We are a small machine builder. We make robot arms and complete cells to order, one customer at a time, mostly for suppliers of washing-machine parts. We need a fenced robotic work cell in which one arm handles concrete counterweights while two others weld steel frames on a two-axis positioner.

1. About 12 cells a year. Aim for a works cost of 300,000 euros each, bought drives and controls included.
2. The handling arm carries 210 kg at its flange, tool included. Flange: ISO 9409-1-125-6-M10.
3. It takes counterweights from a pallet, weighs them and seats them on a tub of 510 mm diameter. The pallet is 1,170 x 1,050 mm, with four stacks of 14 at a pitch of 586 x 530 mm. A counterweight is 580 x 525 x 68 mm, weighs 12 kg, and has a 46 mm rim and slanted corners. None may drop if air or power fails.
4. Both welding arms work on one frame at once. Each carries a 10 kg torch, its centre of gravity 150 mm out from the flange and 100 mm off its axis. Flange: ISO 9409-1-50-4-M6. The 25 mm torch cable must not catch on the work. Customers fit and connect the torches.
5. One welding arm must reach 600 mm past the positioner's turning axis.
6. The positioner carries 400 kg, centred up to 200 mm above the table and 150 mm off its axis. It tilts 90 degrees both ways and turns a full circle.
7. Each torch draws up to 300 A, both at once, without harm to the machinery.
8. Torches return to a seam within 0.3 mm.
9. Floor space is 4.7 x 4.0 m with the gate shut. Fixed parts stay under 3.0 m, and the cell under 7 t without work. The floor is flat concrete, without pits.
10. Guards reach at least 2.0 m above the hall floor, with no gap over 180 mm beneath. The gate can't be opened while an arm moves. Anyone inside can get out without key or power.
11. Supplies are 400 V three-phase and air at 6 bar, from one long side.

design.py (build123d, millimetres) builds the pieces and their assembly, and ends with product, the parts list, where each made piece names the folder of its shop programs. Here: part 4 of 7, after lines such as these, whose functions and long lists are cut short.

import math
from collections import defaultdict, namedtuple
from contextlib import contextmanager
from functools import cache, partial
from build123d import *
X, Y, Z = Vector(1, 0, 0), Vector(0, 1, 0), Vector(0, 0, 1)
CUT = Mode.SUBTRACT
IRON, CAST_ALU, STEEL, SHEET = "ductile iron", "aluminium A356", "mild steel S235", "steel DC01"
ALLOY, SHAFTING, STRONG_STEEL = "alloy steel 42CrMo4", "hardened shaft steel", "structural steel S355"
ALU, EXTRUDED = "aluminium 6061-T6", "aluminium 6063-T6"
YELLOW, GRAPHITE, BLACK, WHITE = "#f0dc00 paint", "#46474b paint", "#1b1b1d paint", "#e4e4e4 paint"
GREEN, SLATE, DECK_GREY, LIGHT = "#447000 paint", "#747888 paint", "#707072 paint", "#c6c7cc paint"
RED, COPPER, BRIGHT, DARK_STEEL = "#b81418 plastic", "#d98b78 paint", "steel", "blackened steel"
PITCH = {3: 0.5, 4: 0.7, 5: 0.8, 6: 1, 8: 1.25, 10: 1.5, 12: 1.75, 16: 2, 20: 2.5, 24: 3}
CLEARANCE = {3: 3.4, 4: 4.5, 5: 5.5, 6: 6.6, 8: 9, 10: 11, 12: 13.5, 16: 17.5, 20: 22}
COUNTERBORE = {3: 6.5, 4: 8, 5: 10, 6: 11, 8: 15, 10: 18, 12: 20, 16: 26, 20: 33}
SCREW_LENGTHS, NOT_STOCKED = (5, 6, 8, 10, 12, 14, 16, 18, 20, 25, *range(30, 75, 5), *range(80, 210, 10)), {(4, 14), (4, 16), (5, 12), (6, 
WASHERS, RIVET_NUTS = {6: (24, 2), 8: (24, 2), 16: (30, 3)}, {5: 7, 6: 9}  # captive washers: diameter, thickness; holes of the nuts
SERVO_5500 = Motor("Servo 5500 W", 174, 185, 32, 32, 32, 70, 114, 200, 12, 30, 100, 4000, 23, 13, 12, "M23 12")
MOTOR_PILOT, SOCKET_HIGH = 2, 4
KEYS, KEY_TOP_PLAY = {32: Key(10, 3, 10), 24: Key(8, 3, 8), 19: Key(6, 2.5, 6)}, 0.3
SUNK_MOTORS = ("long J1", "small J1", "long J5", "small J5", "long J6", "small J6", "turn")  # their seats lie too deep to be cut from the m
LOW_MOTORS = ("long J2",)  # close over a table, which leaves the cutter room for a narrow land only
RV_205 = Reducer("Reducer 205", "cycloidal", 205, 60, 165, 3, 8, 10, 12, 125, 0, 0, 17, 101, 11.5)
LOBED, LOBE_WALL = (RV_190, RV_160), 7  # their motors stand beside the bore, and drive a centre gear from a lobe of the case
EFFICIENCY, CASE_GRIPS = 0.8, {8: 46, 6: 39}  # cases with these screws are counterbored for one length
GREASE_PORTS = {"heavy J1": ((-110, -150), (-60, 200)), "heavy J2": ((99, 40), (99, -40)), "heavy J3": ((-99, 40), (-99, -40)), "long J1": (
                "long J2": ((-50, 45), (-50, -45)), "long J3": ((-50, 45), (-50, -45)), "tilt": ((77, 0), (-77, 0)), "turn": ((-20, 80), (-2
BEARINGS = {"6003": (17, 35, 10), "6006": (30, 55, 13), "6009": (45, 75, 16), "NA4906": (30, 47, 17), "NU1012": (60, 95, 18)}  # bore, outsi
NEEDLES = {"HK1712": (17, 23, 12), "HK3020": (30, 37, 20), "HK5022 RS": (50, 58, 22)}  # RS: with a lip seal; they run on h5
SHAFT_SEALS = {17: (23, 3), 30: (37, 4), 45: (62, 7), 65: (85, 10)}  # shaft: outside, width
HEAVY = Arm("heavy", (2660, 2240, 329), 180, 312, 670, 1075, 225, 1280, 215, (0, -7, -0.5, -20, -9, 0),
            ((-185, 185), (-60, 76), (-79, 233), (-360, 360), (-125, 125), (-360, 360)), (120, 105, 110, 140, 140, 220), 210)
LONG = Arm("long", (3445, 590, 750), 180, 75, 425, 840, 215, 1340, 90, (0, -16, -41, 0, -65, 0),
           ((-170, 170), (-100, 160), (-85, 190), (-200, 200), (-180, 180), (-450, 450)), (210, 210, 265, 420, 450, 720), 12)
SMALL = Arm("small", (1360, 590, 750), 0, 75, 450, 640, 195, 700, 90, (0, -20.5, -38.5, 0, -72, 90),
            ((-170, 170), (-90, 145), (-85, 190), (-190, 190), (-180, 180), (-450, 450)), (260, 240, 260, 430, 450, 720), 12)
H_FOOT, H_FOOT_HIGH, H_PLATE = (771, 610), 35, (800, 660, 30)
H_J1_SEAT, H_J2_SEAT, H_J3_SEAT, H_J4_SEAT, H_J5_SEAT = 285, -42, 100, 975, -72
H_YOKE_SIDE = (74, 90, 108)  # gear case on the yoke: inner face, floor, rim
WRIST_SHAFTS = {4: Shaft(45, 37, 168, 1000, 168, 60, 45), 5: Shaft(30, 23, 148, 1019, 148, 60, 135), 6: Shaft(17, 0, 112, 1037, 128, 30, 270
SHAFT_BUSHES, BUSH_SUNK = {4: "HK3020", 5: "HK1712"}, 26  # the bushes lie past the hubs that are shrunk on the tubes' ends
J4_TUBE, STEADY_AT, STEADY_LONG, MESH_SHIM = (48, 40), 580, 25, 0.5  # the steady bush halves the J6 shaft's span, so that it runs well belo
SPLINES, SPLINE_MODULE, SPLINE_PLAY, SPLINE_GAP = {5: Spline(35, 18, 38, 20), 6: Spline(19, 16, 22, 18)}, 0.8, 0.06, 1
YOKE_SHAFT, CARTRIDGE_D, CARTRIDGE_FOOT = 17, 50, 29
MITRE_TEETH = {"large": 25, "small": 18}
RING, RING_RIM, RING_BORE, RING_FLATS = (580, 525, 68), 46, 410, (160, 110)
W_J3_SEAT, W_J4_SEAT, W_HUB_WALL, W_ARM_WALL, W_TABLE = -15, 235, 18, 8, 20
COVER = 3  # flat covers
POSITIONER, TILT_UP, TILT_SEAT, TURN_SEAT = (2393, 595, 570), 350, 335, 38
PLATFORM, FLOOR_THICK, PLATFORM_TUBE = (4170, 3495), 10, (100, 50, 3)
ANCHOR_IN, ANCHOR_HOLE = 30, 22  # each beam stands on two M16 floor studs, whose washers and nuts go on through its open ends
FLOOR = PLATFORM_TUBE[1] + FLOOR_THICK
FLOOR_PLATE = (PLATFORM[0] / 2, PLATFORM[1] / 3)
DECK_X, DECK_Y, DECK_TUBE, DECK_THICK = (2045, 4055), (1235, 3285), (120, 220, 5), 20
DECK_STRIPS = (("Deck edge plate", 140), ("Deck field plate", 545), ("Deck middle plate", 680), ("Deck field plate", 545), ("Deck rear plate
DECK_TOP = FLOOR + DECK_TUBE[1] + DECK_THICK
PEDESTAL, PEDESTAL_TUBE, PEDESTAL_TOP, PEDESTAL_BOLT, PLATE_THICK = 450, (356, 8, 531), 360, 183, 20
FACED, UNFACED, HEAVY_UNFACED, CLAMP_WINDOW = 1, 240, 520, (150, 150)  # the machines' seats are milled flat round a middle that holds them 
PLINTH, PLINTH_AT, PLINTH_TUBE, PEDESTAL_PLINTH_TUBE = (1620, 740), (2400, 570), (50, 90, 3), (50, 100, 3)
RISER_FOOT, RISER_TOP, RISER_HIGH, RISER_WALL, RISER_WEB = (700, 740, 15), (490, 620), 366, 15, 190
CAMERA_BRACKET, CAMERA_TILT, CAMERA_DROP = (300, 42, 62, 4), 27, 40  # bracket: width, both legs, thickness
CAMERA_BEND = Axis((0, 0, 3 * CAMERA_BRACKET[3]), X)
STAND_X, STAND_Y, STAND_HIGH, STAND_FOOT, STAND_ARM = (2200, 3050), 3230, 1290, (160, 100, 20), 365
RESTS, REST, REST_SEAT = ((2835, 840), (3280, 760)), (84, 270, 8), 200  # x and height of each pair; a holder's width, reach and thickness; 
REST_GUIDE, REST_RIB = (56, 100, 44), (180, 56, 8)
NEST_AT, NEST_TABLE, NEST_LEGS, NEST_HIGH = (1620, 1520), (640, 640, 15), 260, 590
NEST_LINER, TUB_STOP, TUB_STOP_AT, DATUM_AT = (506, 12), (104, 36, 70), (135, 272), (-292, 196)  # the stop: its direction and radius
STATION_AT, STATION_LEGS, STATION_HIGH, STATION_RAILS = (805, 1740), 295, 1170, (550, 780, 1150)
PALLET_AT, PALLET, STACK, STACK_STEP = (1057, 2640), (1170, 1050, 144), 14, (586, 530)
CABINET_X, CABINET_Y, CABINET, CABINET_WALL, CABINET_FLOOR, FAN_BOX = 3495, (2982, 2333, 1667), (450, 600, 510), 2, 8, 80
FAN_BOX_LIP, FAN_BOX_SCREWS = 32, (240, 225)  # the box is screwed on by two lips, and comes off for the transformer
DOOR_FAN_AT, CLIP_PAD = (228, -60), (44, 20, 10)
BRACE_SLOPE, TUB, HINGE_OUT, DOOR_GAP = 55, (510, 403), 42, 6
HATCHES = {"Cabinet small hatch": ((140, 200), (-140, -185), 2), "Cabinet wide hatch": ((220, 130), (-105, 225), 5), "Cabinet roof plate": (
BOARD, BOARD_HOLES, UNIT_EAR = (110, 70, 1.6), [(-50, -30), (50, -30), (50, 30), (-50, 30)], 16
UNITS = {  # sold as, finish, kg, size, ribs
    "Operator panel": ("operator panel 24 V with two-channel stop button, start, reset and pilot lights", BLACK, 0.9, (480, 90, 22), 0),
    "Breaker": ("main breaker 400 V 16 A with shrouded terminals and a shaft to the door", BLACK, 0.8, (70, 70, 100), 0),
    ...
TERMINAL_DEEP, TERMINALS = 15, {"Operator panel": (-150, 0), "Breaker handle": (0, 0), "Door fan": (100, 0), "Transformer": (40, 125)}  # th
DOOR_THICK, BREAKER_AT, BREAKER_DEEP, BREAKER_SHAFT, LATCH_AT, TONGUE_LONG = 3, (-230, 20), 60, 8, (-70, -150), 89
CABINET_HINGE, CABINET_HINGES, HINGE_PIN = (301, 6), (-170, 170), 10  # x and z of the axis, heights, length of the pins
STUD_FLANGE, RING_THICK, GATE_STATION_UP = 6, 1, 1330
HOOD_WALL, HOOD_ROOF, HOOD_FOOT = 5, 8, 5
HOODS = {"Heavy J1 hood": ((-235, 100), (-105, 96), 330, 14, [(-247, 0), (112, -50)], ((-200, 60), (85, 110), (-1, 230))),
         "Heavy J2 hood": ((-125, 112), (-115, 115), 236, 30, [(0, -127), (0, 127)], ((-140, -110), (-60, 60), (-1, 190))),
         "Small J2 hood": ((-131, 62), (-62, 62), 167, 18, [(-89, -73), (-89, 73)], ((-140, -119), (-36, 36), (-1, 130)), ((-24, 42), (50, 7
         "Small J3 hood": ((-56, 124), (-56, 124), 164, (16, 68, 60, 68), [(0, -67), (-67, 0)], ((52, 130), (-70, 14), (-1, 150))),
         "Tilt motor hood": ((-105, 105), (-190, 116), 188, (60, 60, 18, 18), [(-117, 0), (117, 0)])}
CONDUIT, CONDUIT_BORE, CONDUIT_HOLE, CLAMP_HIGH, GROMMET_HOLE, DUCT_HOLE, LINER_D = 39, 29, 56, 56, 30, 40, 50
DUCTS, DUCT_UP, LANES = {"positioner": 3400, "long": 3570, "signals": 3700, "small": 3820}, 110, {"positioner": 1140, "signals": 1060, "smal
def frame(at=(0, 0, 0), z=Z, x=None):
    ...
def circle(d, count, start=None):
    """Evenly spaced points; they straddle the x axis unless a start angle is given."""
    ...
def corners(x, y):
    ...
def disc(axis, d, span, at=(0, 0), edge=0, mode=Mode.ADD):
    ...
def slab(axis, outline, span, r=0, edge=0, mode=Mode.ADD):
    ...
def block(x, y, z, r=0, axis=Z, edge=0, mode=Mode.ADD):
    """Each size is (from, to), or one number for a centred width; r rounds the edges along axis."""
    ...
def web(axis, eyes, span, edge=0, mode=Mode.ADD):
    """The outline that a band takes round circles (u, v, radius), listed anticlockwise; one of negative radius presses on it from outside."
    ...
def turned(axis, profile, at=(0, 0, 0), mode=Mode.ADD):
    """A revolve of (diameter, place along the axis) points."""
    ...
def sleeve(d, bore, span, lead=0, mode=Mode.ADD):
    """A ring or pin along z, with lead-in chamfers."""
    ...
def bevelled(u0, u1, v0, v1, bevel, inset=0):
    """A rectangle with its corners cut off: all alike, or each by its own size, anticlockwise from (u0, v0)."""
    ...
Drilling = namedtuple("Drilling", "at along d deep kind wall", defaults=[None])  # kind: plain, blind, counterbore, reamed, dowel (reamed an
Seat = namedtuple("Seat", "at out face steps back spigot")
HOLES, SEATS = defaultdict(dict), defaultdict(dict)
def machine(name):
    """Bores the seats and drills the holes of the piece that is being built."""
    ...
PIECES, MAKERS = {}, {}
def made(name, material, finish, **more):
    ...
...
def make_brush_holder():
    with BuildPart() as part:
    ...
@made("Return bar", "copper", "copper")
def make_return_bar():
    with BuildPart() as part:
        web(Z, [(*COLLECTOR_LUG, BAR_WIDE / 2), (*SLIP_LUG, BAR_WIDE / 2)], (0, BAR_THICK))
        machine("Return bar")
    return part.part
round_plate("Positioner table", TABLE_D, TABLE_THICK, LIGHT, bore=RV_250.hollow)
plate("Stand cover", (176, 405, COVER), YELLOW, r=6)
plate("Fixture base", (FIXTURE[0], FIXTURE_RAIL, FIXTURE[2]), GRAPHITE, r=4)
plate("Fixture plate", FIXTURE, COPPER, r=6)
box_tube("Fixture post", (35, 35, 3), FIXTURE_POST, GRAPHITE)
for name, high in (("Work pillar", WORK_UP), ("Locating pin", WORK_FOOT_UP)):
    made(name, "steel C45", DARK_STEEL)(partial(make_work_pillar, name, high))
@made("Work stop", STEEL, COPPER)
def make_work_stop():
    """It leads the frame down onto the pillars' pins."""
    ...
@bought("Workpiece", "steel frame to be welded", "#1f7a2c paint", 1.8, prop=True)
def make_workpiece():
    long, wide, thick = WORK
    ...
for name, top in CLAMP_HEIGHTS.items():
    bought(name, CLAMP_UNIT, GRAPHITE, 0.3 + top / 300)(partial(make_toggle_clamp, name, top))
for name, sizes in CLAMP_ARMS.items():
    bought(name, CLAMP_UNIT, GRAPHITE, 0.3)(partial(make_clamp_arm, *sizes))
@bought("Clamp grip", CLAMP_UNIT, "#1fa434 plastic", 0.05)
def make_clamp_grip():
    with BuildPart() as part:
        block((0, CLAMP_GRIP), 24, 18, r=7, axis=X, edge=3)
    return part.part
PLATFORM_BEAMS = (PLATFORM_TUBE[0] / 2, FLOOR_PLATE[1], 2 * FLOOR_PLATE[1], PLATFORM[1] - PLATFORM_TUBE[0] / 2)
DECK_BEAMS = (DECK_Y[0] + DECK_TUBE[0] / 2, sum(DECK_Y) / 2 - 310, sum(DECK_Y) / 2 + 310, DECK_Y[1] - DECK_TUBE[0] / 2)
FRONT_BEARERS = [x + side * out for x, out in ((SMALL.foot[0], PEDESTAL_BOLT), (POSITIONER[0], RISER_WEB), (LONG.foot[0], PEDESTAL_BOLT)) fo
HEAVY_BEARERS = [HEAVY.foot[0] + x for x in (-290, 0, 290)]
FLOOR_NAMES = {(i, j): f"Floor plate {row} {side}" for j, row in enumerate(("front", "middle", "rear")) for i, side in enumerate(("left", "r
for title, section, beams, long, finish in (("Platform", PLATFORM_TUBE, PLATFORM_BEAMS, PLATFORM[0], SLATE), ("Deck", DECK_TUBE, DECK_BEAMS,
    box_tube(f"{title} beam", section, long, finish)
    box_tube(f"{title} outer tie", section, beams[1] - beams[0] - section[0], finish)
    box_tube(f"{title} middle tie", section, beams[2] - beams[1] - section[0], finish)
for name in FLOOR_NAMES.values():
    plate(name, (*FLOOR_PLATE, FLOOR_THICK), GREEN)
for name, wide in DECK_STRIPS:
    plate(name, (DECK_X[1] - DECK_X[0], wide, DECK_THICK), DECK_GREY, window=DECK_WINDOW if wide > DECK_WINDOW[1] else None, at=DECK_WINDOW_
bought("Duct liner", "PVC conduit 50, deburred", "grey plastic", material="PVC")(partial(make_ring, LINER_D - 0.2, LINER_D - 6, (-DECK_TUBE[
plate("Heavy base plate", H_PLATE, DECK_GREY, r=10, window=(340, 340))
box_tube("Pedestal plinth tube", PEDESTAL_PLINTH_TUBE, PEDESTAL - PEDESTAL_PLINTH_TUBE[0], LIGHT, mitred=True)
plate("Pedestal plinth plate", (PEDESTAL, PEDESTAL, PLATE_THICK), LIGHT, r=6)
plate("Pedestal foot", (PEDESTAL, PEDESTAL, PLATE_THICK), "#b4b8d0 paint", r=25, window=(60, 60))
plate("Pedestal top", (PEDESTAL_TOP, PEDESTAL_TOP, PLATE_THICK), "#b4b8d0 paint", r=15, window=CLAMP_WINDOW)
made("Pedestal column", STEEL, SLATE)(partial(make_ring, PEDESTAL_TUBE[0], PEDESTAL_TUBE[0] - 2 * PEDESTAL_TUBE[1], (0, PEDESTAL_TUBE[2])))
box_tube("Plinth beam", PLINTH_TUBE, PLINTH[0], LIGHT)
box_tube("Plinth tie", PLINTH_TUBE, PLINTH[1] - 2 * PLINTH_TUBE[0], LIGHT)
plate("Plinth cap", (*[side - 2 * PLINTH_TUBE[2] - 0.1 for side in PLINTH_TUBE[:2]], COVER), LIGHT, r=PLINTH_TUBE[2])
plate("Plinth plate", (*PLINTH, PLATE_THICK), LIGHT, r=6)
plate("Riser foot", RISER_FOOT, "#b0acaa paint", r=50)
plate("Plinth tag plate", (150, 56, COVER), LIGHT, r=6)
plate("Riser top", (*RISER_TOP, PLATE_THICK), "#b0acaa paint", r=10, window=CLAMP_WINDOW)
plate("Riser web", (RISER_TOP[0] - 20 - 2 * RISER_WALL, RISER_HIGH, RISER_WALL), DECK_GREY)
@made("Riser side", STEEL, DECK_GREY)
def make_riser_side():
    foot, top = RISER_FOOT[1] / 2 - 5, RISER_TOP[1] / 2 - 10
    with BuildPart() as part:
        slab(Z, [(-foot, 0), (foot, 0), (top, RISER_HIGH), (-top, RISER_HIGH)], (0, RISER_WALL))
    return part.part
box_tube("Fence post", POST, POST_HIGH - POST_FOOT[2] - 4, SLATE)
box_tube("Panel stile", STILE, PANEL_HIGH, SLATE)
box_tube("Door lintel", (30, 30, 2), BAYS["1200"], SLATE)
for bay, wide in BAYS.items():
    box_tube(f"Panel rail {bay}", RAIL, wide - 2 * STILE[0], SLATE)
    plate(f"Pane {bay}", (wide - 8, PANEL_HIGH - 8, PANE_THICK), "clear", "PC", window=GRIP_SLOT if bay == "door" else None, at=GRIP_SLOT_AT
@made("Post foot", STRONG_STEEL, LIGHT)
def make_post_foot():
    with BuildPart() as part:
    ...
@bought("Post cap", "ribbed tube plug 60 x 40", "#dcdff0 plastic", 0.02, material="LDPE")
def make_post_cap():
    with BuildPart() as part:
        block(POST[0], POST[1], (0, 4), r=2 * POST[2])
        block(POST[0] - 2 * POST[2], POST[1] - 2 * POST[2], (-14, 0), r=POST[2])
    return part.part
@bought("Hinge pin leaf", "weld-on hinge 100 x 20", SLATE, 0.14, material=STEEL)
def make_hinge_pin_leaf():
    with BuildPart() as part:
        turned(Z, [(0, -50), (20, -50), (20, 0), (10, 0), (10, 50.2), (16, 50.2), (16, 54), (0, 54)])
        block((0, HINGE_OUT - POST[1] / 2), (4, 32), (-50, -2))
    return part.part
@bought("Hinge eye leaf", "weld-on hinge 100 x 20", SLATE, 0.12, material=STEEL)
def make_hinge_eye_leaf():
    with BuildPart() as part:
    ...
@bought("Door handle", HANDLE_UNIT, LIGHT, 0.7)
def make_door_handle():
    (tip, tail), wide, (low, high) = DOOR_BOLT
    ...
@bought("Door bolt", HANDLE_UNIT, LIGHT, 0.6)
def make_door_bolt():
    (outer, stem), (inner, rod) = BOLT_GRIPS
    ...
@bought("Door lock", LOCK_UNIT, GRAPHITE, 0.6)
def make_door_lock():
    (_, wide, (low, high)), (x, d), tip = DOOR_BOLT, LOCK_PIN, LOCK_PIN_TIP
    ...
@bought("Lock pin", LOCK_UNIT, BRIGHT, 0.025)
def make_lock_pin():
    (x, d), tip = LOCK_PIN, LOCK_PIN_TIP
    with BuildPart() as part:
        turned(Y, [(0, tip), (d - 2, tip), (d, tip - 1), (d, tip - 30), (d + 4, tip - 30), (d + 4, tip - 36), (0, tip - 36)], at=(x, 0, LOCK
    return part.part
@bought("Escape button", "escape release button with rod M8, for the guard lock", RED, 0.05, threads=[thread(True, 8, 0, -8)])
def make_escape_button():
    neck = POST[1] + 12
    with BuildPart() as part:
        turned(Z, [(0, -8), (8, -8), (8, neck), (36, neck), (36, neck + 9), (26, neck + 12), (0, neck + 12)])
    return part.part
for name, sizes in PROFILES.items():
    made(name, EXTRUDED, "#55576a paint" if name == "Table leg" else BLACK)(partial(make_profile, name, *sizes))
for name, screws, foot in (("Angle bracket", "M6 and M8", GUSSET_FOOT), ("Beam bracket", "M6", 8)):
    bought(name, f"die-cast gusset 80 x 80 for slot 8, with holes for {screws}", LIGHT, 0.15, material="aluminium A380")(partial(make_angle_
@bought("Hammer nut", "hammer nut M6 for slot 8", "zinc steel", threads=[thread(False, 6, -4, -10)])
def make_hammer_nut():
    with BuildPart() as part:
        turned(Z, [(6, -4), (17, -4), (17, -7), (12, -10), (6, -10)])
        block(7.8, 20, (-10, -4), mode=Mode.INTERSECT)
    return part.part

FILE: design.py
plate("Stand foot", STAND_FOOT, DECK_GREY, ALU, r=8)
plate("Table top", NEST_TABLE, LIGHT, ALU, r=12)
round_plate("Nest ring", 600, 20, LIGHT, ALU, bore=440)
round_plate("Nest liner", *NEST_LINER, "#c8824b paint", ALU, bore=420)
plate("Scales shelf", (2 * STATION_LEGS + 40, 2 * STATION_LEGS - 60, 6), GRAPHITE, r=6)


@made("Nest peg", "acetal (POM)", "#c8c8c8 plastic")
def make_nest_peg():
    with BuildPart() as part:
        turned(Z, [(0, 0), (39, 0), (40, 0.5), (40, 80), (24, 100), (0, 100)])
        machine("Nest peg")
    return part.part


@made("Tool rest", STRONG_STEEL, GRAPHITE)
def make_tool_rest():
    wide, reach, thick = REST
    with BuildPart() as part:
        slab(Z, bevelled(-wide / 2, wide / 2, -reach, 40, (16, 16, 8, 8)), (0, thick), r=4)
        machine("Tool rest")
    return part.part


@made("Rest rib", STRONG_STEEL, GRAPHITE)
def make_rest_rib():
    long, high, thick = REST_RIB
    with BuildPart() as part:
        slab(Z, [(0, 0), (long, 0), (long, 14), (long - 50, high), (long - 90, high), (0, 26)], (0, thick))
    return part.part


@made("Rest guide", "PA12", "#6e645c plastic")
def make_rest_guide():
    """Its slope leads the gripper's adapter down onto the pins."""
    wide, long, high = REST_GUIDE
    with BuildPart() as part:
        slab(Y, [(0, 0), (wide, 0), (wide, 16), (30, 16), (30, high), (12, high), (0, 14)], (-long / 2, long / 2), r=2)
        block((-1, wide), 36, (26, high), mode=CUT)
        machine("Rest guide")
    return part.part


@made("Tub stop", "PA12", "#3c3c40 plastic")
def make_tub_stop():
    """Its fork takes a rib of the tub, and so turns the tub's screw bosses to the counterweight's holes."""
    long, wide, high = TUB_STOP
    with BuildPart() as part:
        block((36, long), wide + 44, (0, 14), r=6)
        slab(Y, [(40, 0), (long - 4, 0), (long - 4, 30), (66, high), (0, high), (0, 42), (40, 30)], (-wide / 2, wide / 2), r=3)
        slab(X, [(-5.5, 20), (5.5, 20), (5.5, high - 12), (12, high), (-12, high), (-5.5, high - 12)], (-1, 18), mode=CUT)
        machine("Tub stop")
    return part.part


@bought("Tub", "washing-machine tub", "#6c7082 plastic", 9, prop=True)
def make_tub():
    d, high = TUB
    seam, collar = (196, 222), RING_BORE - 16
    with BuildPart() as part:
        turned(Z, [(0, 0), (d - 70, 0), (d - 60, 30), (d, 56), (d, seam[0]), (d + 36, seam[0]), (d + 36, seam[1]), (d, seam[1]), (d, 296), (d + 24, 296), (d + 24, 304), (d, 304),
                   (d, high - 20), (d - 30, high), (collar, high), (collar, high + 40), (collar - 22, high + 40), (collar - 22, high + 62), (collar - 8, high + 62), (collar - 8, high + 70), (0, high + 70)])
        with Locations((0, 0, 295)), PolarLocations(d / 2, 24, start_angle=7.5):  # ribs of the front half
            Box(20, 6, 160)
        with Locations((0, 0, 132)), PolarLocations(d / 2 + 2, 8, start_angle=TUB_STOP_AT[0] + 22.5):  # and of the rear half
            Box(16, 8, 140)
        with Locations((0, 0, sum(seam) / 2)), PolarLocations(d / 2 + 12, 12, start_angle=15):  # lugs of the seam's screws
            Box(32, 22, 50)
        with Locations(Rot(0, 0, TUB_STOP_AT[0]) * Pos(d / 2 + 12, 0, 118)):  # the rib that the nest's stop takes
            Box(40, 10, 170)
        for angle in (186, 196, 344, 354):  # eyes of the dampers
            with Locations(Rot(0, 0, angle) * Pos(d / 2 + 20, 0, 130)):
                Box(50, 12, 100)
        with Locations(Rot(0, 0, 190) * frame((d / 2 + 16, 0, 264), X)):  # sump, with its hose stub
            Box(110, 56, 64)
            Cylinder(24, 112)
            Cylinder(18, 112, mode=CUT)
        turned(Z, [(0, 10), (d - 86, 10), (d - 80, 36), (d - 16, 62), (d - 16, high - 30), (350, high - 12), (326, high + 30), (326, high + 52), (346, high + 52), (346, high + 70), (0, high + 70)], mode=CUT)
    return part.part


@bought("Scales", "platform scales 60 kg, 24 V, on four load cells", "#58585a paint", 14)
def make_scales():
    with BuildPart() as part:
        block(480, 520, (0, 6), r=10)
        block((-240, 110), 480, (5, 34), r=8)
        block((116, 240), 480, (5, 34), r=8)
        block((165, 205), (10, 80), (33, 44), r=4)
        disc(Z, 22, (33, 40), at=(170, -60))
        machine("Scales")
    return part.part


@bought("Scales terminal", "weighing terminal with touch screen, 24 V", GRAPHITE, 1.2)
def make_scales_terminal():
    with BuildPart() as part:
        block(290, 36, (0, 8), r=4)
        slab(X, [(-40, 0), (75, 0), (75, 14), (-22, 111), (-40, 111)], (-115, 115))
        for x in range(-72, 73, 36):  # keys
            slab(X, [(-4, 91), (-2, 93), (-12, 103), (-14, 101)], (x - 13, x + 13))
        machine("Scales terminal")
    return part.part


@bought("Terminal screen", "weighing terminal with touch screen, 24 V", "#3fa6a6 plastic", 0.1)
def make_terminal_screen():
    with BuildPart() as part:
        slab(X, [(64, 25), (65, 26), (5, 86), (4, 85)], (-88, 88))
    return part.part


@bought("Camera", "3D stereo camera with pattern projector, field 70 x 55 degrees, 24 V", GRAPHITE, 1.5)
def make_camera():
    with BuildPart() as part:
        block(300, 36, (0, 8), r=4)
        block(230, 70, (0, 80), r=10, axis=Y)
        for x in (-80, 0, 80):
            disc(Y, 36, (0, 42), at=(x, 42))
        machine("Camera")
    return part.part


plate("Stand cap", (80, 80, 6), "#b4b8d0 paint", r=6)


@made("Camera bracket", STEEL, BLACK)
def make_camera_bracket():
    """One leg lies on the portal's beam; the other is bent under it, and aims the camera at the middle of the stacks"""
    wide, fixed, leg, t = CAMERA_BRACKET
    with BuildPart() as part:
        block(wide, (-fixed, 0), (0, t))
        revolve(part.faces().sort_by(Axis.Y)[-1], CAMERA_BEND, CAMERA_TILT)
        add(Solid.make_box(wide, leg, t, Plane((-wide / 2, 0, 0))).rotate(CAMERA_BEND, CAMERA_TILT))
        machine("Camera bracket")
    return part.part


@bought("Pallet", "wooden pallet 1170 x 1050", "pine", 24, material="pine", prop=True)
def make_pallet():
    long, wide, high = PALLET
    with BuildPart() as part:
        with Locations((0, 0, 11)), GridLocations(1, (wide - 100) / 2, 1, 3):
            Box(long, 100, 22)
        with Locations((0, 0, 61)), GridLocations((long - 145) / 2, (wide - 100) / 2, 3, 3):
            Box(145, 100, 78)
        with Locations((0, 0, 111)), GridLocations((long - 145) / 2, 1, 3, 1):
            Box(145, wide, 22)
        with Locations((0, 0, high - 11)), GridLocations(1, (wide - 150) / 5, 1, 6):
            Box(long, 150, 22)
    return part.part


# ================================================================ controllers
def make_channel(name, wide, leg, long, lip=0):
    """A folded U: its back lies on z = 0, its legs stand at both ends of y; lip: how far their ends are folded inward."""
    t = CABINET_WALL
    with BuildPart() as part:
        with BuildSketch(Plane.YZ) as section:
            Rectangle(wide, leg, align=(Align.CENTER, Align.MIN))
            fillet(section.vertices() if lip else section.vertices().group_by(Axis.Y)[0], 3 * t)
            with Locations((0, t)):
                RectangleRounded(wide - 2 * t, leg - 2 * t if lip else 2 * leg, 2 * t, align=(Align.CENTER, Align.MIN), mode=CUT)
                if lip:
                    Rectangle(wide - 2 * lip, leg, align=(Align.CENTER, Align.MIN), mode=CUT)
        extrude(amount=long / 2, both=True)
        machine(name)
    return part.part


made("Cabinet shell", SHEET, WHITE)(partial(make_channel, "Cabinet shell", CABINET[1], CABINET[2] - CABINET_FLOOR, CABINET[0]))
made("Cabinet fan box", SHEET, WHITE)(partial(make_channel, "Cabinet fan box", CABINET[2] - 15, FAN_BOX, CABINET[1] - 40, FAN_BOX_LIP))
plate("Cabinet floor", (CABINET[0], CABINET[1], CABINET_FLOOR), WHITE)
plate("Clip pad", CLIP_PAD, WHITE, r=3)
plate("Cabinet front frame", (*CABINET[1:], 4), GRAPHITE, r=4, window=(CABINET[1] - 60, CABINET[2] - 50))
plate("Cabinet door", (CABINET[1] - 10, CABINET[2] - 15, DOOR_THICK), "#8c8c8e paint", r=8, window=(50, 180), at=(DOOR_FAN_AT[0], DOOR_FAN_AT[1] - 30))  # the fan's inlet
for name, (size, *_) in HATCHES.items():
    plate(name, (*size, CABINET_WALL), WHITE, SHEET, r=4)


@made("Cabinet back", STEEL, WHITE)
def make_cabinet_back():
    with BuildPart() as part:
        with BuildSketch():
            RectangleRounded(*CABINET[1:], 4)
            with Locations((0, 180)), GridLocations(18, 1, 24, 1):  # the door fan's air leaves here, and passes the transformer
                SlotOverall(70, 8, rotation=90, mode=CUT)
        extrude(amount=4)
        machine("Cabinet back")
    return part.part


def make_unit(name, size, ribs=0):
    """A bought unit's case, on a mounting plate that stands out at both ends of x."""
    with BuildPart() as part:
        block(size[0] + 2 * UNIT_EAR, size[1], (0, 4), r=3)
        block(size[0], size[1], (0, size[2]), r=5)
        if name in TERMINALS:
            disc(Z, DUCT_HOLE - 2, (-TERMINAL_DEEP, 0), at=TERMINALS[name])
        if ribs:
            with Locations((0, 0, size[2])), GridLocations(size[0] / (ribs + 1), 1, ribs, 1):
                Box(size[0] / (ribs + 1) / 2, size[1] - 20, 6, mode=CUT)
        if name == "Breaker":
            up = CABINET[1] / 2 - CABINET_WALL + BREAKER_AT[0]
            block(BREAKER_SHAFT, (0, BREAKER_DEEP + 1), (up - BREAKER_SHAFT / 2, up + BREAKER_SHAFT / 2))
        elif name == "Breaker handle":
            block(BREAKER_SHAFT + 2, BREAKER_SHAFT + 2, (-TERMINAL_DEEP, 0), mode=CUT)
        elif name == "Operator panel":
            for y in (-22, 22):  # pilot lights
                disc(Z, 18, (0, size[2] + 5), at=(162, y), edge=2)
        elif name == "Door latch":
            disc(Z, 12.1, (0, size[2]), mode=CUT)
        machine(name)
    return part.part


for name, (sold_as, finish, kg, size, ribs) in UNITS.items():
    bought(name, sold_as, finish, kg)(partial(make_unit, name, size, ribs))


@bought("Latch tongue", UNITS["Door latch"][0], "zinc steel", 0.06)
def make_latch_tongue():
    behind, top = -DOOR_THICK - 4, UNITS["Door latch"][3][2]
    with BuildPart() as part:
        web(Z, [(0, 0, 11), (0, 8 - TONGUE_LONG, 8)], (behind - 3, behind), edge=1)
        turned(Z, [(0, behind), (18, behind), (18, 0), (12, 0), (12, top), (0, top)])
        block(2, 12, (top - 4, top), mode=CUT)
    return part.part


@bought("Cabinet hinge pin", "weld-on lift-off hinge 60 x 12 with stop at 90 degrees, pin half", GRAPHITE, material=STEEL)
def make_cabinet_hinge_pin():
    r = CABINET_HINGE[1]
    with BuildPart() as part:
        turned(Y, [(0, -30), (2 * r, -30), (2 * r, 0), (r, 0), (r, HINGE_PIN - 1), (r - 2, HINGE_PIN), (0, HINGE_PIN)])
        block((1 - r, 0), (-30, 0), (-r, 0))
        block((DOOR_THICK - r, r - 1), (-30, 0), (0, 4 * r))  # it stops the open door
    return part.part


@bought("Cabinet hinge eye", "weld-on lift-off hinge 60 x 12 with stop at 90 degrees, eye half", "#8c8c8e paint", material=STEEL)
def make_cabinet_hinge_eye():
    r = CABINET_HINGE[1]
    with BuildPart() as part:
        disc(Y, 2 * r, (0, 30))
        block((-3 * r, 0), (0, 30), (DOOR_THICK - r, 0))
        disc(Y, r + 0.1, (0, HINGE_PIN + 2), mode=CUT)
    return part.part


def make_button(d, high):
    with BuildPart() as part:
        turned(Z, [(0, -10), (16, -10), (16, 0), (22, 0), (22, high / 2), (d, high / 2), (d, high - 3), (0.7 * d, high), (0, high)])
    return part.part


for name, sold_as, finish, d, high in (("Stop button", "latching emergency stop head", RED, 44, 30), ("Start button", "push-button head, green", "#1fa434 plastic", 24, 12),
                                       ("Reset button", "push-button head, blue", "#2030c0 plastic", 24, 12), ("Mode key", "key head with two positions", "chrome", 24, 16),
                                       ("Pendant plug", "bridging plug for the teach pendant's socket", "black plastic", 26, 24)):
    bought(name, sold_as, finish, 0.02, threads=[thread(True, 16, 0, -10)])(partial(make_button, d, high))


@made("Stop board", "FR4", "green")
def make_stop_board():
    with BuildPart() as part:
        block(BOARD[0], BOARD[1], (0, BOARD[2]))
        with Locations(*[(x, y, BOARD[2]) for x, y in BOARD_HOLES]):
            Hole(1.6)
    return part.part


@bought("Earth stud", "weld stud M5 with flange, for the earth lead", "copper", material=STEEL, threads=[thread(True, 5, STUD_FLANGE, 18)])
def make_earth_stud():
    with BuildPart() as part:
        turned(Z, [(0, 0), (12, 0), (12, STUD_FLANGE), (5, STUD_FLANGE), (5, 18), (0, 18)])
    return part.part


@bought("Earth nut", "nut M5 with captive toothed washer", "zinc steel", material=STEEL, threads=[thread(False, 5, 0, 5.5)])
def make_earth_nut():
    with BuildPart() as part:
        disc(Z, 10, (0, 1))
        slab(Z, circle(9.2, 6), (1, 5.5))
        disc(Z, 5, (0, 5.5), mode=CUT)
    return part.part


@bought("Board spacer", "hexagon spacer M3 x 10, male and female", "brass", 0.002, threads=[thread(True, 3, 0, -4), thread(False, 3, 10, 3)])
def make_board_spacer():
    with BuildPart() as part:
        with BuildSketch():
            RegularPolygon(2.75, 6, major_radius=False)
        extrude(amount=10)
        sleeve(3, 0, (-4, 0))
        sleeve(3, 0, (3, 10), mode=CUT)
    return part.part


# ================================================================ welding power sources: y from their fronts
ORANGE_UNIT = "MIG power source 400 V, 350 A, with wire feeder"


@bought("Orange source case", ORANGE_UNIT, "#34353a paint", 38)
def make_orange_source_case():
    with BuildPart() as part:
        slab(X, [(0, 0), (620, 0), (620, 520), (560, 560), (50, 560), (15, 520), (15, 430), (-10, 330)], (-112, 112), r=16, edge=8)
        block(230, (-20, 630), (408, 414), mode=CUT)  # seam under the wire feeder
        block(214, (16, 615), (408, 414), r=8)
        block(150, (5, 40), (480, 510), r=10, axis=Y, mode=CUT)  # handle
        for floor, (low, high) in ((24, (425, 470)), (18, (270, 385))):  # recessed controls of feeder and source
            block(170, (-12, floor), (low, high), r=8, axis=Y, mode=CUT)
            block(64, (floor - 4, floor + 1), (high - 38, high - 8), r=3, axis=Y)
            for x in (-60, 60):
                disc(Y, 28, (floor - 14, floor + 1), at=(x, low + 22), edge=2)
        disc(X, 20, (-96, 96), at=(-11, 245), edge=4)  # guard bar
        with Locations((0, -4, 125)), Locations(Plane.XZ), GridLocations(1, 26, 1, 8):  # louvres
            Box(170, 12, 24, mode=CUT)
        machine("Orange source case")
    return part.part


@bought("Orange source side", ORANGE_UNIT, "#c8641e paint", 1)
def make_orange_source_side():
    with BuildPart() as part:
        block(545, 360, (0, COVER), r=12)
        machine("Orange source side")
    return part.part


@bought("Orange source lid", ORANGE_UNIT, "#8c8c8e paint", 1)
def make_orange_source_lid():
    with BuildPart() as part:
        block(196, 480, (0, 6), r=14)
        machine("Orange source lid")
    return part.part


# ================================================================ putting it together
PLACES, PLACE_OF, BODY_OF = defaultdict(list), {}, {}
JOINS, JOINTS, COUPLES, DRIVES, TOOLS, LOOPS, SPRINGS, STOPS, FOLLOWERS, ORDER, HARNESSES = ([] for _ in range(11))
OPEN_STEPS, SOCKETS, PINNED = [ORDER], {}, []


def xyz(v):
    return [round(c, 5) + 0 for c in v]


def point(place, at=(0, 0, 0)):
    return (place * Pos(*at)).position


def heading(place, way=Z):
    return point(place, way) - place.position


def piece_of(copy):
    return copy.rpartition("-")[0]


def copy_of(name, place, body="cell"):
    PLACES[name].append(place)
    copy = f"{name}-{len(PLACES[name])}"
    PLACE_OF[copy], BODY_OF[copy] = place, body
    return copy


def step(copies, way, travel=150, path=None):
    OPEN_STEPS[-1].append({"put": list(copies), **({"path": path} if path else {"from": xyz(way), "travel": travel})})


def put(name, place, body="cell", way=Z, travel=150, **joins):
    """One copy, which comes from way (in its own coordinates); joins: kind = the copy or copies that it is joined to."""
    copy = copy_of(name, place, body)
    step([copy], heading(place, way), travel)
    for kind, others in joins.items():
        JOINS.extend([copy, other, kind] for other in ([others] if isinstance(others, str) else others))
    return copy


@contextmanager
def group(name, way=Z, travel=300, **more):
    """What is put inside is built aside first."""
    OPEN_STEPS.append([])
    yield
    ORDER.append({"group": name, "steps": OPEN_STEPS.pop()})
    step([f"@{name}"], way, travel, **more)


def hole(copy, place, d, deep, kind="plain", wall=None):
    """A hole in that copy's piece, from place down its -z."""
    own = PLACE_OF[copy].inverse() * place
    at, along = own.position, -heading(own)
    middle = at + along * deep / 2
    HOLES[piece_of(copy)].setdefault((*[round(c, 1) + 0 for c in middle], round(abs(along.dot(Vector(1, 2, 4))), 1), d), Drilling(at, along, d, deep, kind, wall))


def seat(copy, place, face, *steps, back=False, spigot=None):
    """A machined face that looks along place's +z, with its bores."""
    own = PLACE_OF[copy].inverse() * place
    SEATS[piece_of(copy)][tuple(round(c, 1) + 0 for c in (*own.position, *heading(own)))] = Seat(own.position, heading(own), face, steps, back, spigot)


def screw(size, length, place, body, washer=None):
    name = f"Screw M{size}x{length}" + " with washer" * bool(washer)
    if washer:
        listed = bought(name, f"socket screw M{size} x {length} with captive washer {washer[0]}", DARK_STEEL, material="bolt steel 23MnB4", threads=[thread(True, size, -washer[1], -length)])
    else:
        listed = bought(name, f"ISO4762 M{size}x{length}", DARK_STEEL)
    listed(partial(make_screw, size, length, washer))
    return copy_of(name, place, body)


def bolt(top, into, face, points, size, grip, sink=0, bite=None, wall=None, singly=False, travel=None, path=None, washer=None, spare=3):
    """Screws through grip of top (and a counterbore, sink deep) into threads that begin at face; bite: the most that may go in; spare: turns of thread beyond it."""
    head = grip + (washer[1] if washer else 0)
    length = max(n for n in SCREW_LENGTHS if n <= head + (bite or 1.9 * size) and (size, n) not in NOT_STOCKED)
    screws = []
    for at in points:
        here = face * Pos(*at)
        hole(top, here * Pos(0, 0, grip), CLEARANCE[size], grip)
        if sink:
            hole(top, here * Pos(0, 0, grip + sink), COUNTERBORE[size], sink, "counterbore")
        if into:
            hole(into(here.position) if callable(into) else into, here, size, max(length - head, wall or 0) + spare * PITCH[size], "tapped", wall)
        screws.append(screw(size, length, here * Pos(0, 0, head), BODY_OF[top], washer))
    for some in ([[one] for one in screws] if singly else [screws]):
        step(some, heading(face), travel or length + 5, path)
    return screws


def rivet_nuts(on, face, points, size, wall, path=None):
    """Threads for a wall that is too thin to tap."""
    nuts = [copy_of(f"Rivet nut M{size}", face * Pos(*at), BODY_OF[on]) for at in points]
    for nut in nuts:
        hole(on, PLACE_OF[nut], RIVET_NUTS[size], wall)
        JOINS.append([nut, on, "crimp"])
    step(nuts, heading(face), 30, path)


def cover(name, on, place, points, size, thick=COVER, travel=60, path=None, sheet=0, **more):
    """A piece that stands on z = 0 of place and is screwed down there; sheet: the thin wall under it, which gets rivet nuts."""
    if sheet:
        rivet_nuts(on, place, points, size, sheet, path)
        more["bite"] = 2 * size
    copy = copy_of(name, place, "cell" if callable(on) else BODY_OF[on])
    step([copy], heading(place), travel, path)
    bolt(copy, None if sheet else on, place, points, size, thick, path=path, **more)
    return copy


FLIP = Rot(180, 0, 0)


# The pin holes of these pairs are reamed through the first piece into the second, once the two are lined up and screwed down.
REAMED_TOGETHER = [["Heavy base", "Heavy base plate"], ["Heavy forearm", "Heavy elbow housing"], ["Wrist motor plate", "Heavy elbow housing"], ["Long base", "Pedestal top"],
                   ["Small base", "Pedestal top"], ["Positioner frame", "Riser top"], ["Positioner stand", "Riser top"], ["Fixture base", "Positioner table"]]


def dowels(on, top, face, points, d, through=0, wall=0):
    """Pins that are driven into the copy on, and stand out of face into the piece top; through, wall: the thickness of each, where the holes pass it."""
    name, pins = f"Dowel {d}x{2 * d}", []
    bought(name, f"ISO2338 {d}x{2 * d}", BRIGHT)(partial(make_ring, d, 0, (0, 2 * d), d / 10))
    for at in points:
        here = face * Pos(*at)
        hole(on, here, d, wall or d, "reamed" if wall else "dowel")
        if top:
            PINNED.append((f"{top}-{len(PLACES.get(top, ())) + 1}", here * FLIP, d, through or d + 2, "reamed" if through else "dowel"))
        pins.append(copy_of(name, here * Pos(0, 0, -d), BODY_OF[on]))
    JOINS.extend([pin, on, "press"] for pin in pins)
    step(pins, heading(face), 3 * d)

def port(name, on, place, wall):
    """A grease nipple or screw plug, and its way through the wall."""
    male = PIECES[name]["threads"][0]
    size, deep = male["d"], 3 * male["pitch"] - male["to"][2]
    if wall < 3 * size:
        hole(on, place, size, wall + 3 * PITCH[size], "tapped", wall)
    else:
        hole(on, place, size, deep, "tapped")
        hole(on, place, size - 2, wall)
    put(name, place, BODY_OF[on], travel=20)


def spare_threads(on, face, points, size):
    """Tapped holes in a pad or boss, for the user's fittings."""
    for at in points:
        hole(on, face * Pos(*at), size, 1.5 * size, "tapped")


def stop_bolt(name, on, place, wall):
    size = PIECES[name]["threads"][0]["d"]
    hole(on, place, size, wall + 3 * PITCH[size], "tapped", wall)
    return put(name, place, BODY_OF[on], travel=30)


def hinge(name, on, moves, place, **more):
    JOINTS.append(dict(name=name, type="hinge", on=on, moves=moves, at=xyz(place.position), axis=xyz(heading(place)), **more))


def keepers(housing, face, points):
    """Screws whose washers keep a bearing's outer ring in its seat."""
    for at in points:
        hole(housing, face * Pos(*at), 6, 15, "tapped")
    step([screw(6, 14, face * Pos(*at, WASHERS[6][1]), BODY_OF[housing], WASHERS[6]) for at in points], heading(face), 20)


def bearing(number, place, housing, body, way=Z, travel=80, sliding=False):
    """A bearing, pressed or slid into a seat that opens at place; gives its inner ring."""
    at = place * Pos(0, 0, -BEARINGS[number][2])
    rings = copy_of(f"Bearing {number} outer ring", at, BODY_OF[housing]), copy_of(f"Bearing {number} inner ring", at, body)
    step(rings, heading(place, way), travel)
    if not sliding:
        JOINS.append([rings[0], housing, "press"])
    return rings[1]


def fit_reducer(r, place, housing, out_body, start=None, tool=False, in_body=None, fit_shaft=None, turn=0):
    """Screws a reducer's case to the seat at place; gives its case and carrier. The input gear comes on the motor or drive shaft; or, with in_body,
    it runs in the reducer's own bearings, fit_shaft puts a short shaft into it on the bench, and the gear and what fit_shaft gives are given too. turn: of the carrier."""
    body, more = BODY_OF[housing], ()
    seat(housing, place, r.d + 2, (r.carrier, r.step))
    case, carrier = copy_of(f"{r.name} case", place, body), copy_of(carrier_name(r, tool), place * Rot(0, 0, turn), out_body)
    unit = [case, carrier, copy_of(f"{r.name} main bearing", place, body)]
    if in_body:
        with group(in_body, heading(place)):
            gear = copy_of(*input_gear(r, place), in_body)
            step([*unit, gear], heading(place))
            more = gear, fit_shaft(gear)
            if r is RV_205:
                put("Sealing cap", place * Pos(0, 0, r.high - 16), out_body, travel=40, press=carrier)
    else:
        step(unit, heading(place))
    grip = CASE_GRIPS.get(r.case_screw, case_top(r) - r.case_screw - 1)
    points = circle((r.d + r.carrier) / 2, r.count, start)
    if r in LOBED:  # the lobe takes a quarter of the screws' circle
        seat(housing, place * Pos(r.offset, 0), lobe_d(r) + 2)
        points = [circle((r.d + r.carrier) / 2, 1, 45 + 270 * k / (r.count - 2))[0] for k in range(r.count - 1)]
    bolt(case, housing, place, points, r.case_screw, grip, case_top(r) - grip, bite=2.2 * r.case_screw)
    return case, carrier, *more


def input_gear(r, place):
    """Name and place of the input gear of the reducer at place."""
    return f"{r.name} input gear", place * Pos(r.offset, 0)


def bolt_carrier(r, place, link, carrier, wall, sink=0, **how):
    """Screws a link to the carrier of the reducer at place."""
    seat(link, place * Pos(0, 0, r.high - r.step) * FLIP, r.d + 20, (r.carrier, r.step))
    bolt(link, carrier, place * Pos(0, 0, r.high), circle(r.out_circle, r.count), r.out_screw, wall - sink, sink, **how)


def fit_motor(joint, m, place, housing, gear, gear_across=0, travel=None, wall=None):
    """Screws a motor to the face at place, with its shaft along +z. Its gear (name, place) goes on first, on the bench, and passes the wall into mesh. Gives stator, rotor and gear."""
    body, turning = BODY_OF[housing], f"{joint} rotor"
    bores = [(m.pilot, m.wall)] if joint in SUNK_MOTORS else [(m.pilot, MOTOR_PILOT), (gear_across + 6, m.wall)]
    seat(housing, place * FLIP, m.square - 2 if joint in LOW_MOTORS else round(1.34 * m.square) + 2, *bores, back=joint in SUNK_MOTORS)
    stator, rotor = copy_of(f"{m.name} stator", place, body), copy_of(f"{m.name} rotor", frame(place.position, heading(place), heading(gear[1], X)), turning)
    screwed = m.shaft in KEYS and "input" in gear[0]
    with group(f"{joint} motor", -heading(place), travel or 150):
        step([stator, rotor, copy_of(f"{m.name} brake", place, body), copy_of(f"{m.name} encoder", place, body)], -heading(place))
        gear = put(*gear, turning, Z, 60, press=[] if screwed else rotor)
        if screwed:
            bolt(gear, rotor, place * Pos(0, 0, m.reach), [(0, 0)], KEYS[m.shaft].screw, KEYS[m.shaft].screw / 2, bite=2.5 * KEYS[m.shaft].screw)
    bolt(stator, housing, place * FLIP, circle(m.circle, 4), m.screw, motor_flange(m), bite=min(1.6 * m.screw, m.wall - 3), wall=wall, travel=travel, spare=1 if m is SERVO_5500 else 3)
    hinge(turning, body, turning, place * Pos(0, 0, -0.1 * m.long))
    SOCKETS[joint] = stator, place, m
    return stator, rotor, gear


def drive(joint, m, by, ratio, speed, **more):
    DRIVES.append(dict(joint=joint, by=list(by), rated=round(m.rated * ratio * EFFICIENCY), peak=round(min(m.peak, 2.5 * m.rated) * ratio * EFFICIENCY), speed=speed, brake=True, **more))


def geared(follows, leads, ratio, between, **more):
    COUPLES.append(dict(follows=follows, drive=leads, ratio=ratio, between=list(between), **more))


def servo_axis(joint, r, m, place, parent, name, own, body, wall, speed, on_child=False, socket=0, start=None, fitted=None, **how):
    """A motor and its reducer at place, between the copy parent and a new link; on_child: motor and case ride on the new link."""
    if on_child:
        with group(f"{body} unit", -heading(place), 150):
            child = put(name, own, body)
            case, carrier = fit_reducer(r, place, child, BODY_OF[parent], start)
        bolt_carrier(r, place, parent, carrier, wall, **how)
    else:
        case, carrier = fit_reducer(r, place, parent, body, start)
        child = fitted() if fitted else put(name, own, body, heading(own.inverse() * place))
        bolt_carrier(r, place, child, carrier, wall, **how)
    housing = child if on_child else parent
    for fitting, at in zip(("Grease nipple", "Screw plug M6"), GREASE_PORTS.get(joint, ())):
        port(fitting, housing, place * Pos(*at, -m.wall) * FLIP, m.wall)
        hole(case, place * Pos(*at, 1), 4, r.step + 1)
    *by, gear = fit_motor(joint, m, place * Pos(r.offset, 0, -m.wall) * Rot(0, 0, socket), housing, input_gear(r, place), gear_d(r))
    geared(f"{joint} rotor", joint, r.ratio, (gear, carrier), unit=True)
    drive(joint, m, by, r.ratio, speed)
    return child


LINKS = ("turret", "upper arm", "forearm", "wrist", "hand", "flange")


def skeleton(arm):
    """Lists an arm's six hinges. Gives the frames of foot, turret, upper arm, forearm, wrist, hand and flange, and the links' bodies."""
    # The ranges are the bare arm's. Within them, the safety-rated zone limits of its processor unit keep it off the fence and its neighbours.
    q = arm.pose
    foot = Pos(*arm.foot) * Rot(0, 0, arm.facing)
    turret = foot * Rot(0, 0, q[0])
    upper = turret * Pos(arm.out, 0, arm.up) * Rot(0, q[1], 0)
    elbow = upper * Pos(0, 0, arm.upper) * Rot(0, -q[2], 0)
    fore = elbow * Pos(0, 0, arm.rise)
    wrist = fore * Pos(arm.fore, 0, 0) * Rot(q[3], 0, 0)
    hand = wrist * Rot(0, -q[4], 0)
    flange = hand * Rot(q[5], 0, 0) * frame((arm.hand, 0, 0), X, -Z)
    j4_seat = H_J4_SEAT if arm is HEAVY else W_J4_SEAT
    axes = (foot * Pos(0, 0, 240), upper * frame(z=Y), elbow * frame(z=-Y), fore * frame((j4_seat + 20, 0, 0), X), wrist * frame(z=-Y), flange * Pos(0, 0, -12))
    bodies = [f"{arm.name} {link}" for link in LINKS]
    for k, place in enumerate(axes):
        hinge(f"{arm.name} J{k + 1}", ["cell", *bodies][k], bodies[k], place, range=[end - q[k] for end in arm.ranges[k]])
    return (foot, turret, upper, fore, wrist, hand, flange), bodies


# ---------------------------------------------------------------- platform, deck, plinths
def ladder(title, section, x, beams, ties, z, under=None, bearers=((), (), ())):
    """A welded frame: beams along x, ties between them; bearers: further ties, bay by bay."""
    rails = []
    for k, y in enumerate(beams):
        cross = []
        for at in (*ties, *bearers[k - 1]) if k else ():
            cross.append(put(f"{title} {'middle' if k == 2 else 'outer'} tie", frame((at, beams[k - 1] + section[0] / 2, z), Y), way=-Y, travel=300, weld=rails[-1]))
        rails.append(put(f"{title} beam", frame((x, y, z), X), way=Y, travel=300, weld=cross + ([under(Vector(x + 500, y))] if under else [])))
    return rails


def floor_at(at):
    return FLOOR_NAMES[int(at.X // FLOOR_PLATE[0]), int(at.Y // FLOOR_PLATE[1])] + "-1"


def deck_at(at):
    return next(copy for edge, copy in DECK_PLATES if at.Y < edge)


DECK_PLATES = []


def build_ground():
    edge = PLATFORM_TUBE[0] / 2 + 5
    rails = ladder("Platform", PLATFORM_TUBE, 0, PLATFORM_BEAMS, [edge + k * (PLATFORM[0] - 2 * edge) / 4 for k in range(5)], PLATFORM_TUBE[1] / 2,
                   bearers=(FRONT_BEARERS, HEAVY_BEARERS, HEAVY_BEARERS))
    for beam, y in zip(rails, PLATFORM_BEAMS):
        for x in (ANCHOR_IN, PLATFORM[0] - ANCHOR_IN):
            hole(beam, Pos(x, y, 0) * FLIP, ANCHOR_HOLE, PLATFORM_TUBE[2])
    for (i, j), name in FLOOR_NAMES.items():
        put(name, Pos((i + 0.5) * FLOOR_PLATE[0], (j + 0.5) * FLOOR_PLATE[1], PLATFORM_TUBE[1]), weld=rails[j:j + 2])
    ties = (DECK_X[0] + DECK_TUBE[0] / 2, HEAVY.foot[0] + 340, DECK_X[1] - DECK_TUBE[0] / 2)
    rails = ladder("Deck", DECK_TUBE, DECK_X[0], DECK_BEAMS, ties, FLOOR + DECK_TUBE[1] / 2, floor_at)
    for beam, y in zip(rails, DECK_BEAMS):
        liners = [copy_of("Duct liner", frame((x, y, DUCT_UP), Y)) for x in DUCTS.values()]
        step(liners, Y, 140)
        for liner in liners:
            JOINS.append([liner, beam, "glue"])
            for side in (Location(), FLIP):
                hole(beam, PLACE_OF[liner] * side * Pos(0, 0, DECK_TUBE[0] / 2), LINER_D, DECK_TUBE[2])
    y = DECK_Y[0]
    for (name, wide), under in zip(DECK_STRIPS, (rails[:1], rails[1:2], rails[1:3], rails[2:3], rails[3:])):
        DECK_PLATES.append((y + wide, put(name, Pos(sum(DECK_X) / 2, y + wide / 2, DECK_TOP - DECK_THICK), weld=under)))
        y += wide
    tops = {"heavy": put("Heavy base plate", Pos(*HEAVY.foot[:2], DECK_TOP), weld="Deck middle plate-1")}

    wide, high, _ = PLINTH_TUBE
    centre = Pos(*PLINTH_AT, FLOOR + high / 2)
    beams = [put("Plinth beam", centre * frame((-PLINTH[0] / 2, side * (PLINTH[1] - wide) / 2, 0), X), way=Y, weld=floor_at(centre.position)) for side in (-1, 1)]
    for x in ((wide - PLINTH[0]) / 2, 0, (PLINTH[0] - wide) / 2):
        put("Plinth tie", centre * frame((x, wide - PLINTH[1] / 2, 0), Y), way=-Y, weld=beams)
    for beam in beams:
        for at, way in ((0, -Z), (PLINTH[0] - COVER, Z)):
            put("Plinth cap", PLACE_OF[beam] * Pos(0, 0, at), way=way, travel=5, weld=beam)
    plinth = put("Plinth plate", centre * Pos(0, 0, high / 2), weld=beams)
    plinths = {}
    for arm in (LONG, SMALL):
        wide, tall, _ = PEDESTAL_PLINTH_TUBE
        centre = Pos(*arm.foot[:2], FLOOR)
        tubes = [put("Pedestal plinth tube", centre * Rot(0, 0, turn) * frame(((wide - PEDESTAL) / 2, (wide - PEDESTAL) / 2, tall / 2), X), way=Y, weld=floor_at(centre.position)) for turn in range(0, 360, 90)]
        plinths[arm] = put("Pedestal plinth plate", centre * Pos(0, 0, tall), weld=tubes)
        put("Plinth tag plate", centre * frame((-PEDESTAL / 2, 0, tall / 2), -X), travel=5, weld=tubes[3])
    for arm, under in plinths.items():
        face = PLACE_OF[under] * Pos(0, 0, PLATE_THICK)
        with group(f"{arm.name} pedestal"):
            foot = put("Pedestal foot", face)
            column = put("Pedestal column", face * Pos(0, 0, PLATE_THICK), weld=foot)
            tops[arm.name] = put("Pedestal top", face * Pos(0, 0, PLATE_THICK + PEDESTAL_TUBE[2]), weld=column)
        bolt(foot, under, face, corners(PEDESTAL_BOLT, PEDESTAL_BOLT), 16, PLATE_THICK, bite=PLATE_THICK - 2, singly=True, washer=WASHERS[16])

    face = Pos(POSITIONER[0], PLINTH_AT[1], FLOOR + high + PLATE_THICK)
    with group("riser"):
        foot = put("Riser foot", face)
        inner = RISER_TOP[0] / 2 - 10 - RISER_WALL
        webs = [put("Riser web", face * frame((0, y + RISER_WALL / 2, RISER_FOOT[2] + RISER_HIGH / 2), -Y), way=Y, weld=foot) for y in (-RISER_WEB, RISER_WEB)]
        sides = [put("Riser side", face * frame((x, 0, RISER_FOOT[2]), X), way=Y, travel=400, weld=[foot, *webs]) for x in (-inner - RISER_WALL, inner)]
        tops["positioner"] = put("Riser top", face * Pos(0, 0, RISER_FOOT[2] + RISER_HIGH), weld=sides)
    bolt(foot, plinth, face, [(x, side * y) for x in (-295, 295) for y in (105, 175, 245, 315) for side in (-1, 1)], 12, RISER_FOOT[2], bite=PLATE_THICK)
    for name, top in tops.items():
        size = H_PLATE if name == "heavy" else (*RISER_TOP, PLATE_THICK) if name == "positioner" else (PEDESTAL_TOP, PEDESTAL_TOP, PLATE_THICK)
        seat(top, PLACE_OF[top] * Pos(0, 0, size[2]), 0, spigot=(HEAVY_UNFACED if name == "heavy" else UNFACED, FACED, math.ceil(math.hypot(*size[:2]))))
    return tops


# ---------------------------------------------------------------- heavy arm
def hood(name, on, place):
    cover(name, on, place, HOODS[name][4], 6, HOOD_FOOT, travel=HOODS[name][2] + 20)


def meshed(place, towards, teeth, gap):
    """Turns a gear so that a tooth, or a gap, points along the angle towards."""
    return place * Rot(0, 0, towards + (180 / teeth if gap else 0))


def mitre_place(size, place, mate, gap):
    """Turns a mitre gear at place so that a tooth, or a gap, points at its mate, which lies in the direction mate."""
    return meshed(frame(place.position, heading(place), mate), 0, MITRE_TEETH[size], gap)


def fit_cartridge(body, place, yoke, deep, turn=0):
    """A cross shaft with its bearings and mitre gear, built aside and shrunk into the yoke; gives shaft and gear. turn: of the gear, into mesh."""
    top = place * Pos(0, 0, H_YOKE_SIDE[1])
    seat(yoke, top, 0, (shrunk(CARTRIDGE_D), deep))
    with group(f"{body} cartridge", heading(place), 150):
        cartridge = put("Shaft cartridge", place, BODY_OF[yoke])
        rings = [bearing("6003", mouth, cartridge, body, sliding=True) for mouth in (top, place * Pos(0, 0, CARTRIDGE_FOOT) * FLIP)]
        shaft = put("Cross shaft", place, body, -Z, press=rings)
        gear = put("Mitre gear small", place * Rot(0, 0, turn), body, -Z, 40, press=shaft)
    JOINS.append([cartridge, yoke, "press"])
    return shaft, gear


def fit_input(axis, size, apex, mate, gear):
    """Shrinks a shaft into a reducer's input gear, against the shim, and the mitre gear onto it; gives the mitre gear."""
    body = BODY_OF[gear]
    put("Mesh shim", PLACE_OF[gear] * Pos(0, 0, 1.5 - MESH_SHIM), body, -Z, 40)
    stub = put(f"{axis} input shaft", apex, body, -Z, 100, press=gear)
    return put(f"Mitre gear {size}", mitre_place(size, apex, mate, True), body, -Z, 40, press=stub)


def fit_drive_shaft(number, along):
    """One of the three shafts that run inside each other, with the bushes and seals for the next; gives the pieces at its rear and front."""
    shaft, body = WRIST_SHAFTS[number], f"heavy J{number} shaft"
    start = along * Pos(0, 0, shaft.start)
    if number == 4:
        tube = put("J4 drive tube", along * Pos(0, 0, J4_WELDS[0]), body)
        ends = [put("J4 rear journal", start, body, -Z, weld=tube), put("J4 front journal", along * Pos(0, 0, shaft.end) * FLIP, body, -Z, weld=tube)]
    else:
        ends = [put(f"J{number} drive shaft", start, body)] * 2
    if number == 5:  # retaining compound goes in through the cross hole
        put("Steady bush", along * Pos(0, 0, STEADY_AT - STEADY_LONG / 2), body, Z, 600, glue=ends[0])
        hole(ends[0], along * frame((shaft.d / 2 + 1, 0, STEADY_AT), X), 3, 7)
    for (at, _), way, end in zip(bush_seats(number), (-Z, Z), ends) if shaft.bore else ():
        bush, (bore, _, wide) = start * Pos(0, 0, max(at, BUSH_SUNK)), NEEDLES[SHAFT_BUSHES[number]]
        put(f"Needle bush {SHAFT_BUSHES[number]}", bush, body, way, 70, press=end)
        put(f"Shaft seal {bore}", bush * Pos(0, 0, wide if way == Z else -SHAFT_SEALS[bore][1]), body, way, 70, press=end)
    hinge(body, "heavy forearm", body, start * Pos(0, 0, 8))
    return ends


def fit_wheel(number, along, tube):
    """It is shrunk on flush with the shaft's end, or 4 from the bearing's seat."""
    shaft = WRIST_SHAFTS[number]
    return put(f"J{number} wheel", meshed(along * Pos(0, 0, shaft.wheel), shaft.angle, shaft.teeth, False), BODY_OF[tube], -Z, 60, press=tube)


def fit_stub(number, along, housing):
    """A stub shaft with its sleeve, built aside and put into the wrist from behind. J5's runs in the wrist body, and J6's in J5's."""
    body, start = f"heavy J{number} shaft", along * Pos(0, 0, STUBS[number][0])
    with group(f"J{number} stub", -heading(along), 260):
        stub = put(f"J{number} stub shaft", start, body)
        put(f"J{number} spline sleeve", start * Pos(0, 0, -SPLINE_GAP - SPLINES[number].long), body, -Z, 40, press=stub)
        if number == 5:
            for (which, (at, _)), size in zip(J5_SPACERS.items(), ("6006", "NA4906")):
                JOINS.append([bearing(size, along * Pos(0, 0, at - BEARINGS[size][2]) * FLIP, housing, body, -Z, STUB_LONG), stub, "press"])
                put(f"J5 {which} spacer", along * Pos(0, 0, at), body, travel=STUB_LONG)
            for at, way in ((STUB_SEATS[0][1] - STUB_BUSH, -Z), (STUB_SEATS[1][0], Z)):
                put(f"Needle bush {SHAFT_BUSHES[5]}", start * Pos(0, 0, at), body, way, 70, press=stub)
            put(f"Shaft seal {WRIST_SHAFTS[6].d}", start * Pos(0, 0, STUB_LONG - BUSH_SUNK), body, travel=70, press=stub)
    return stub
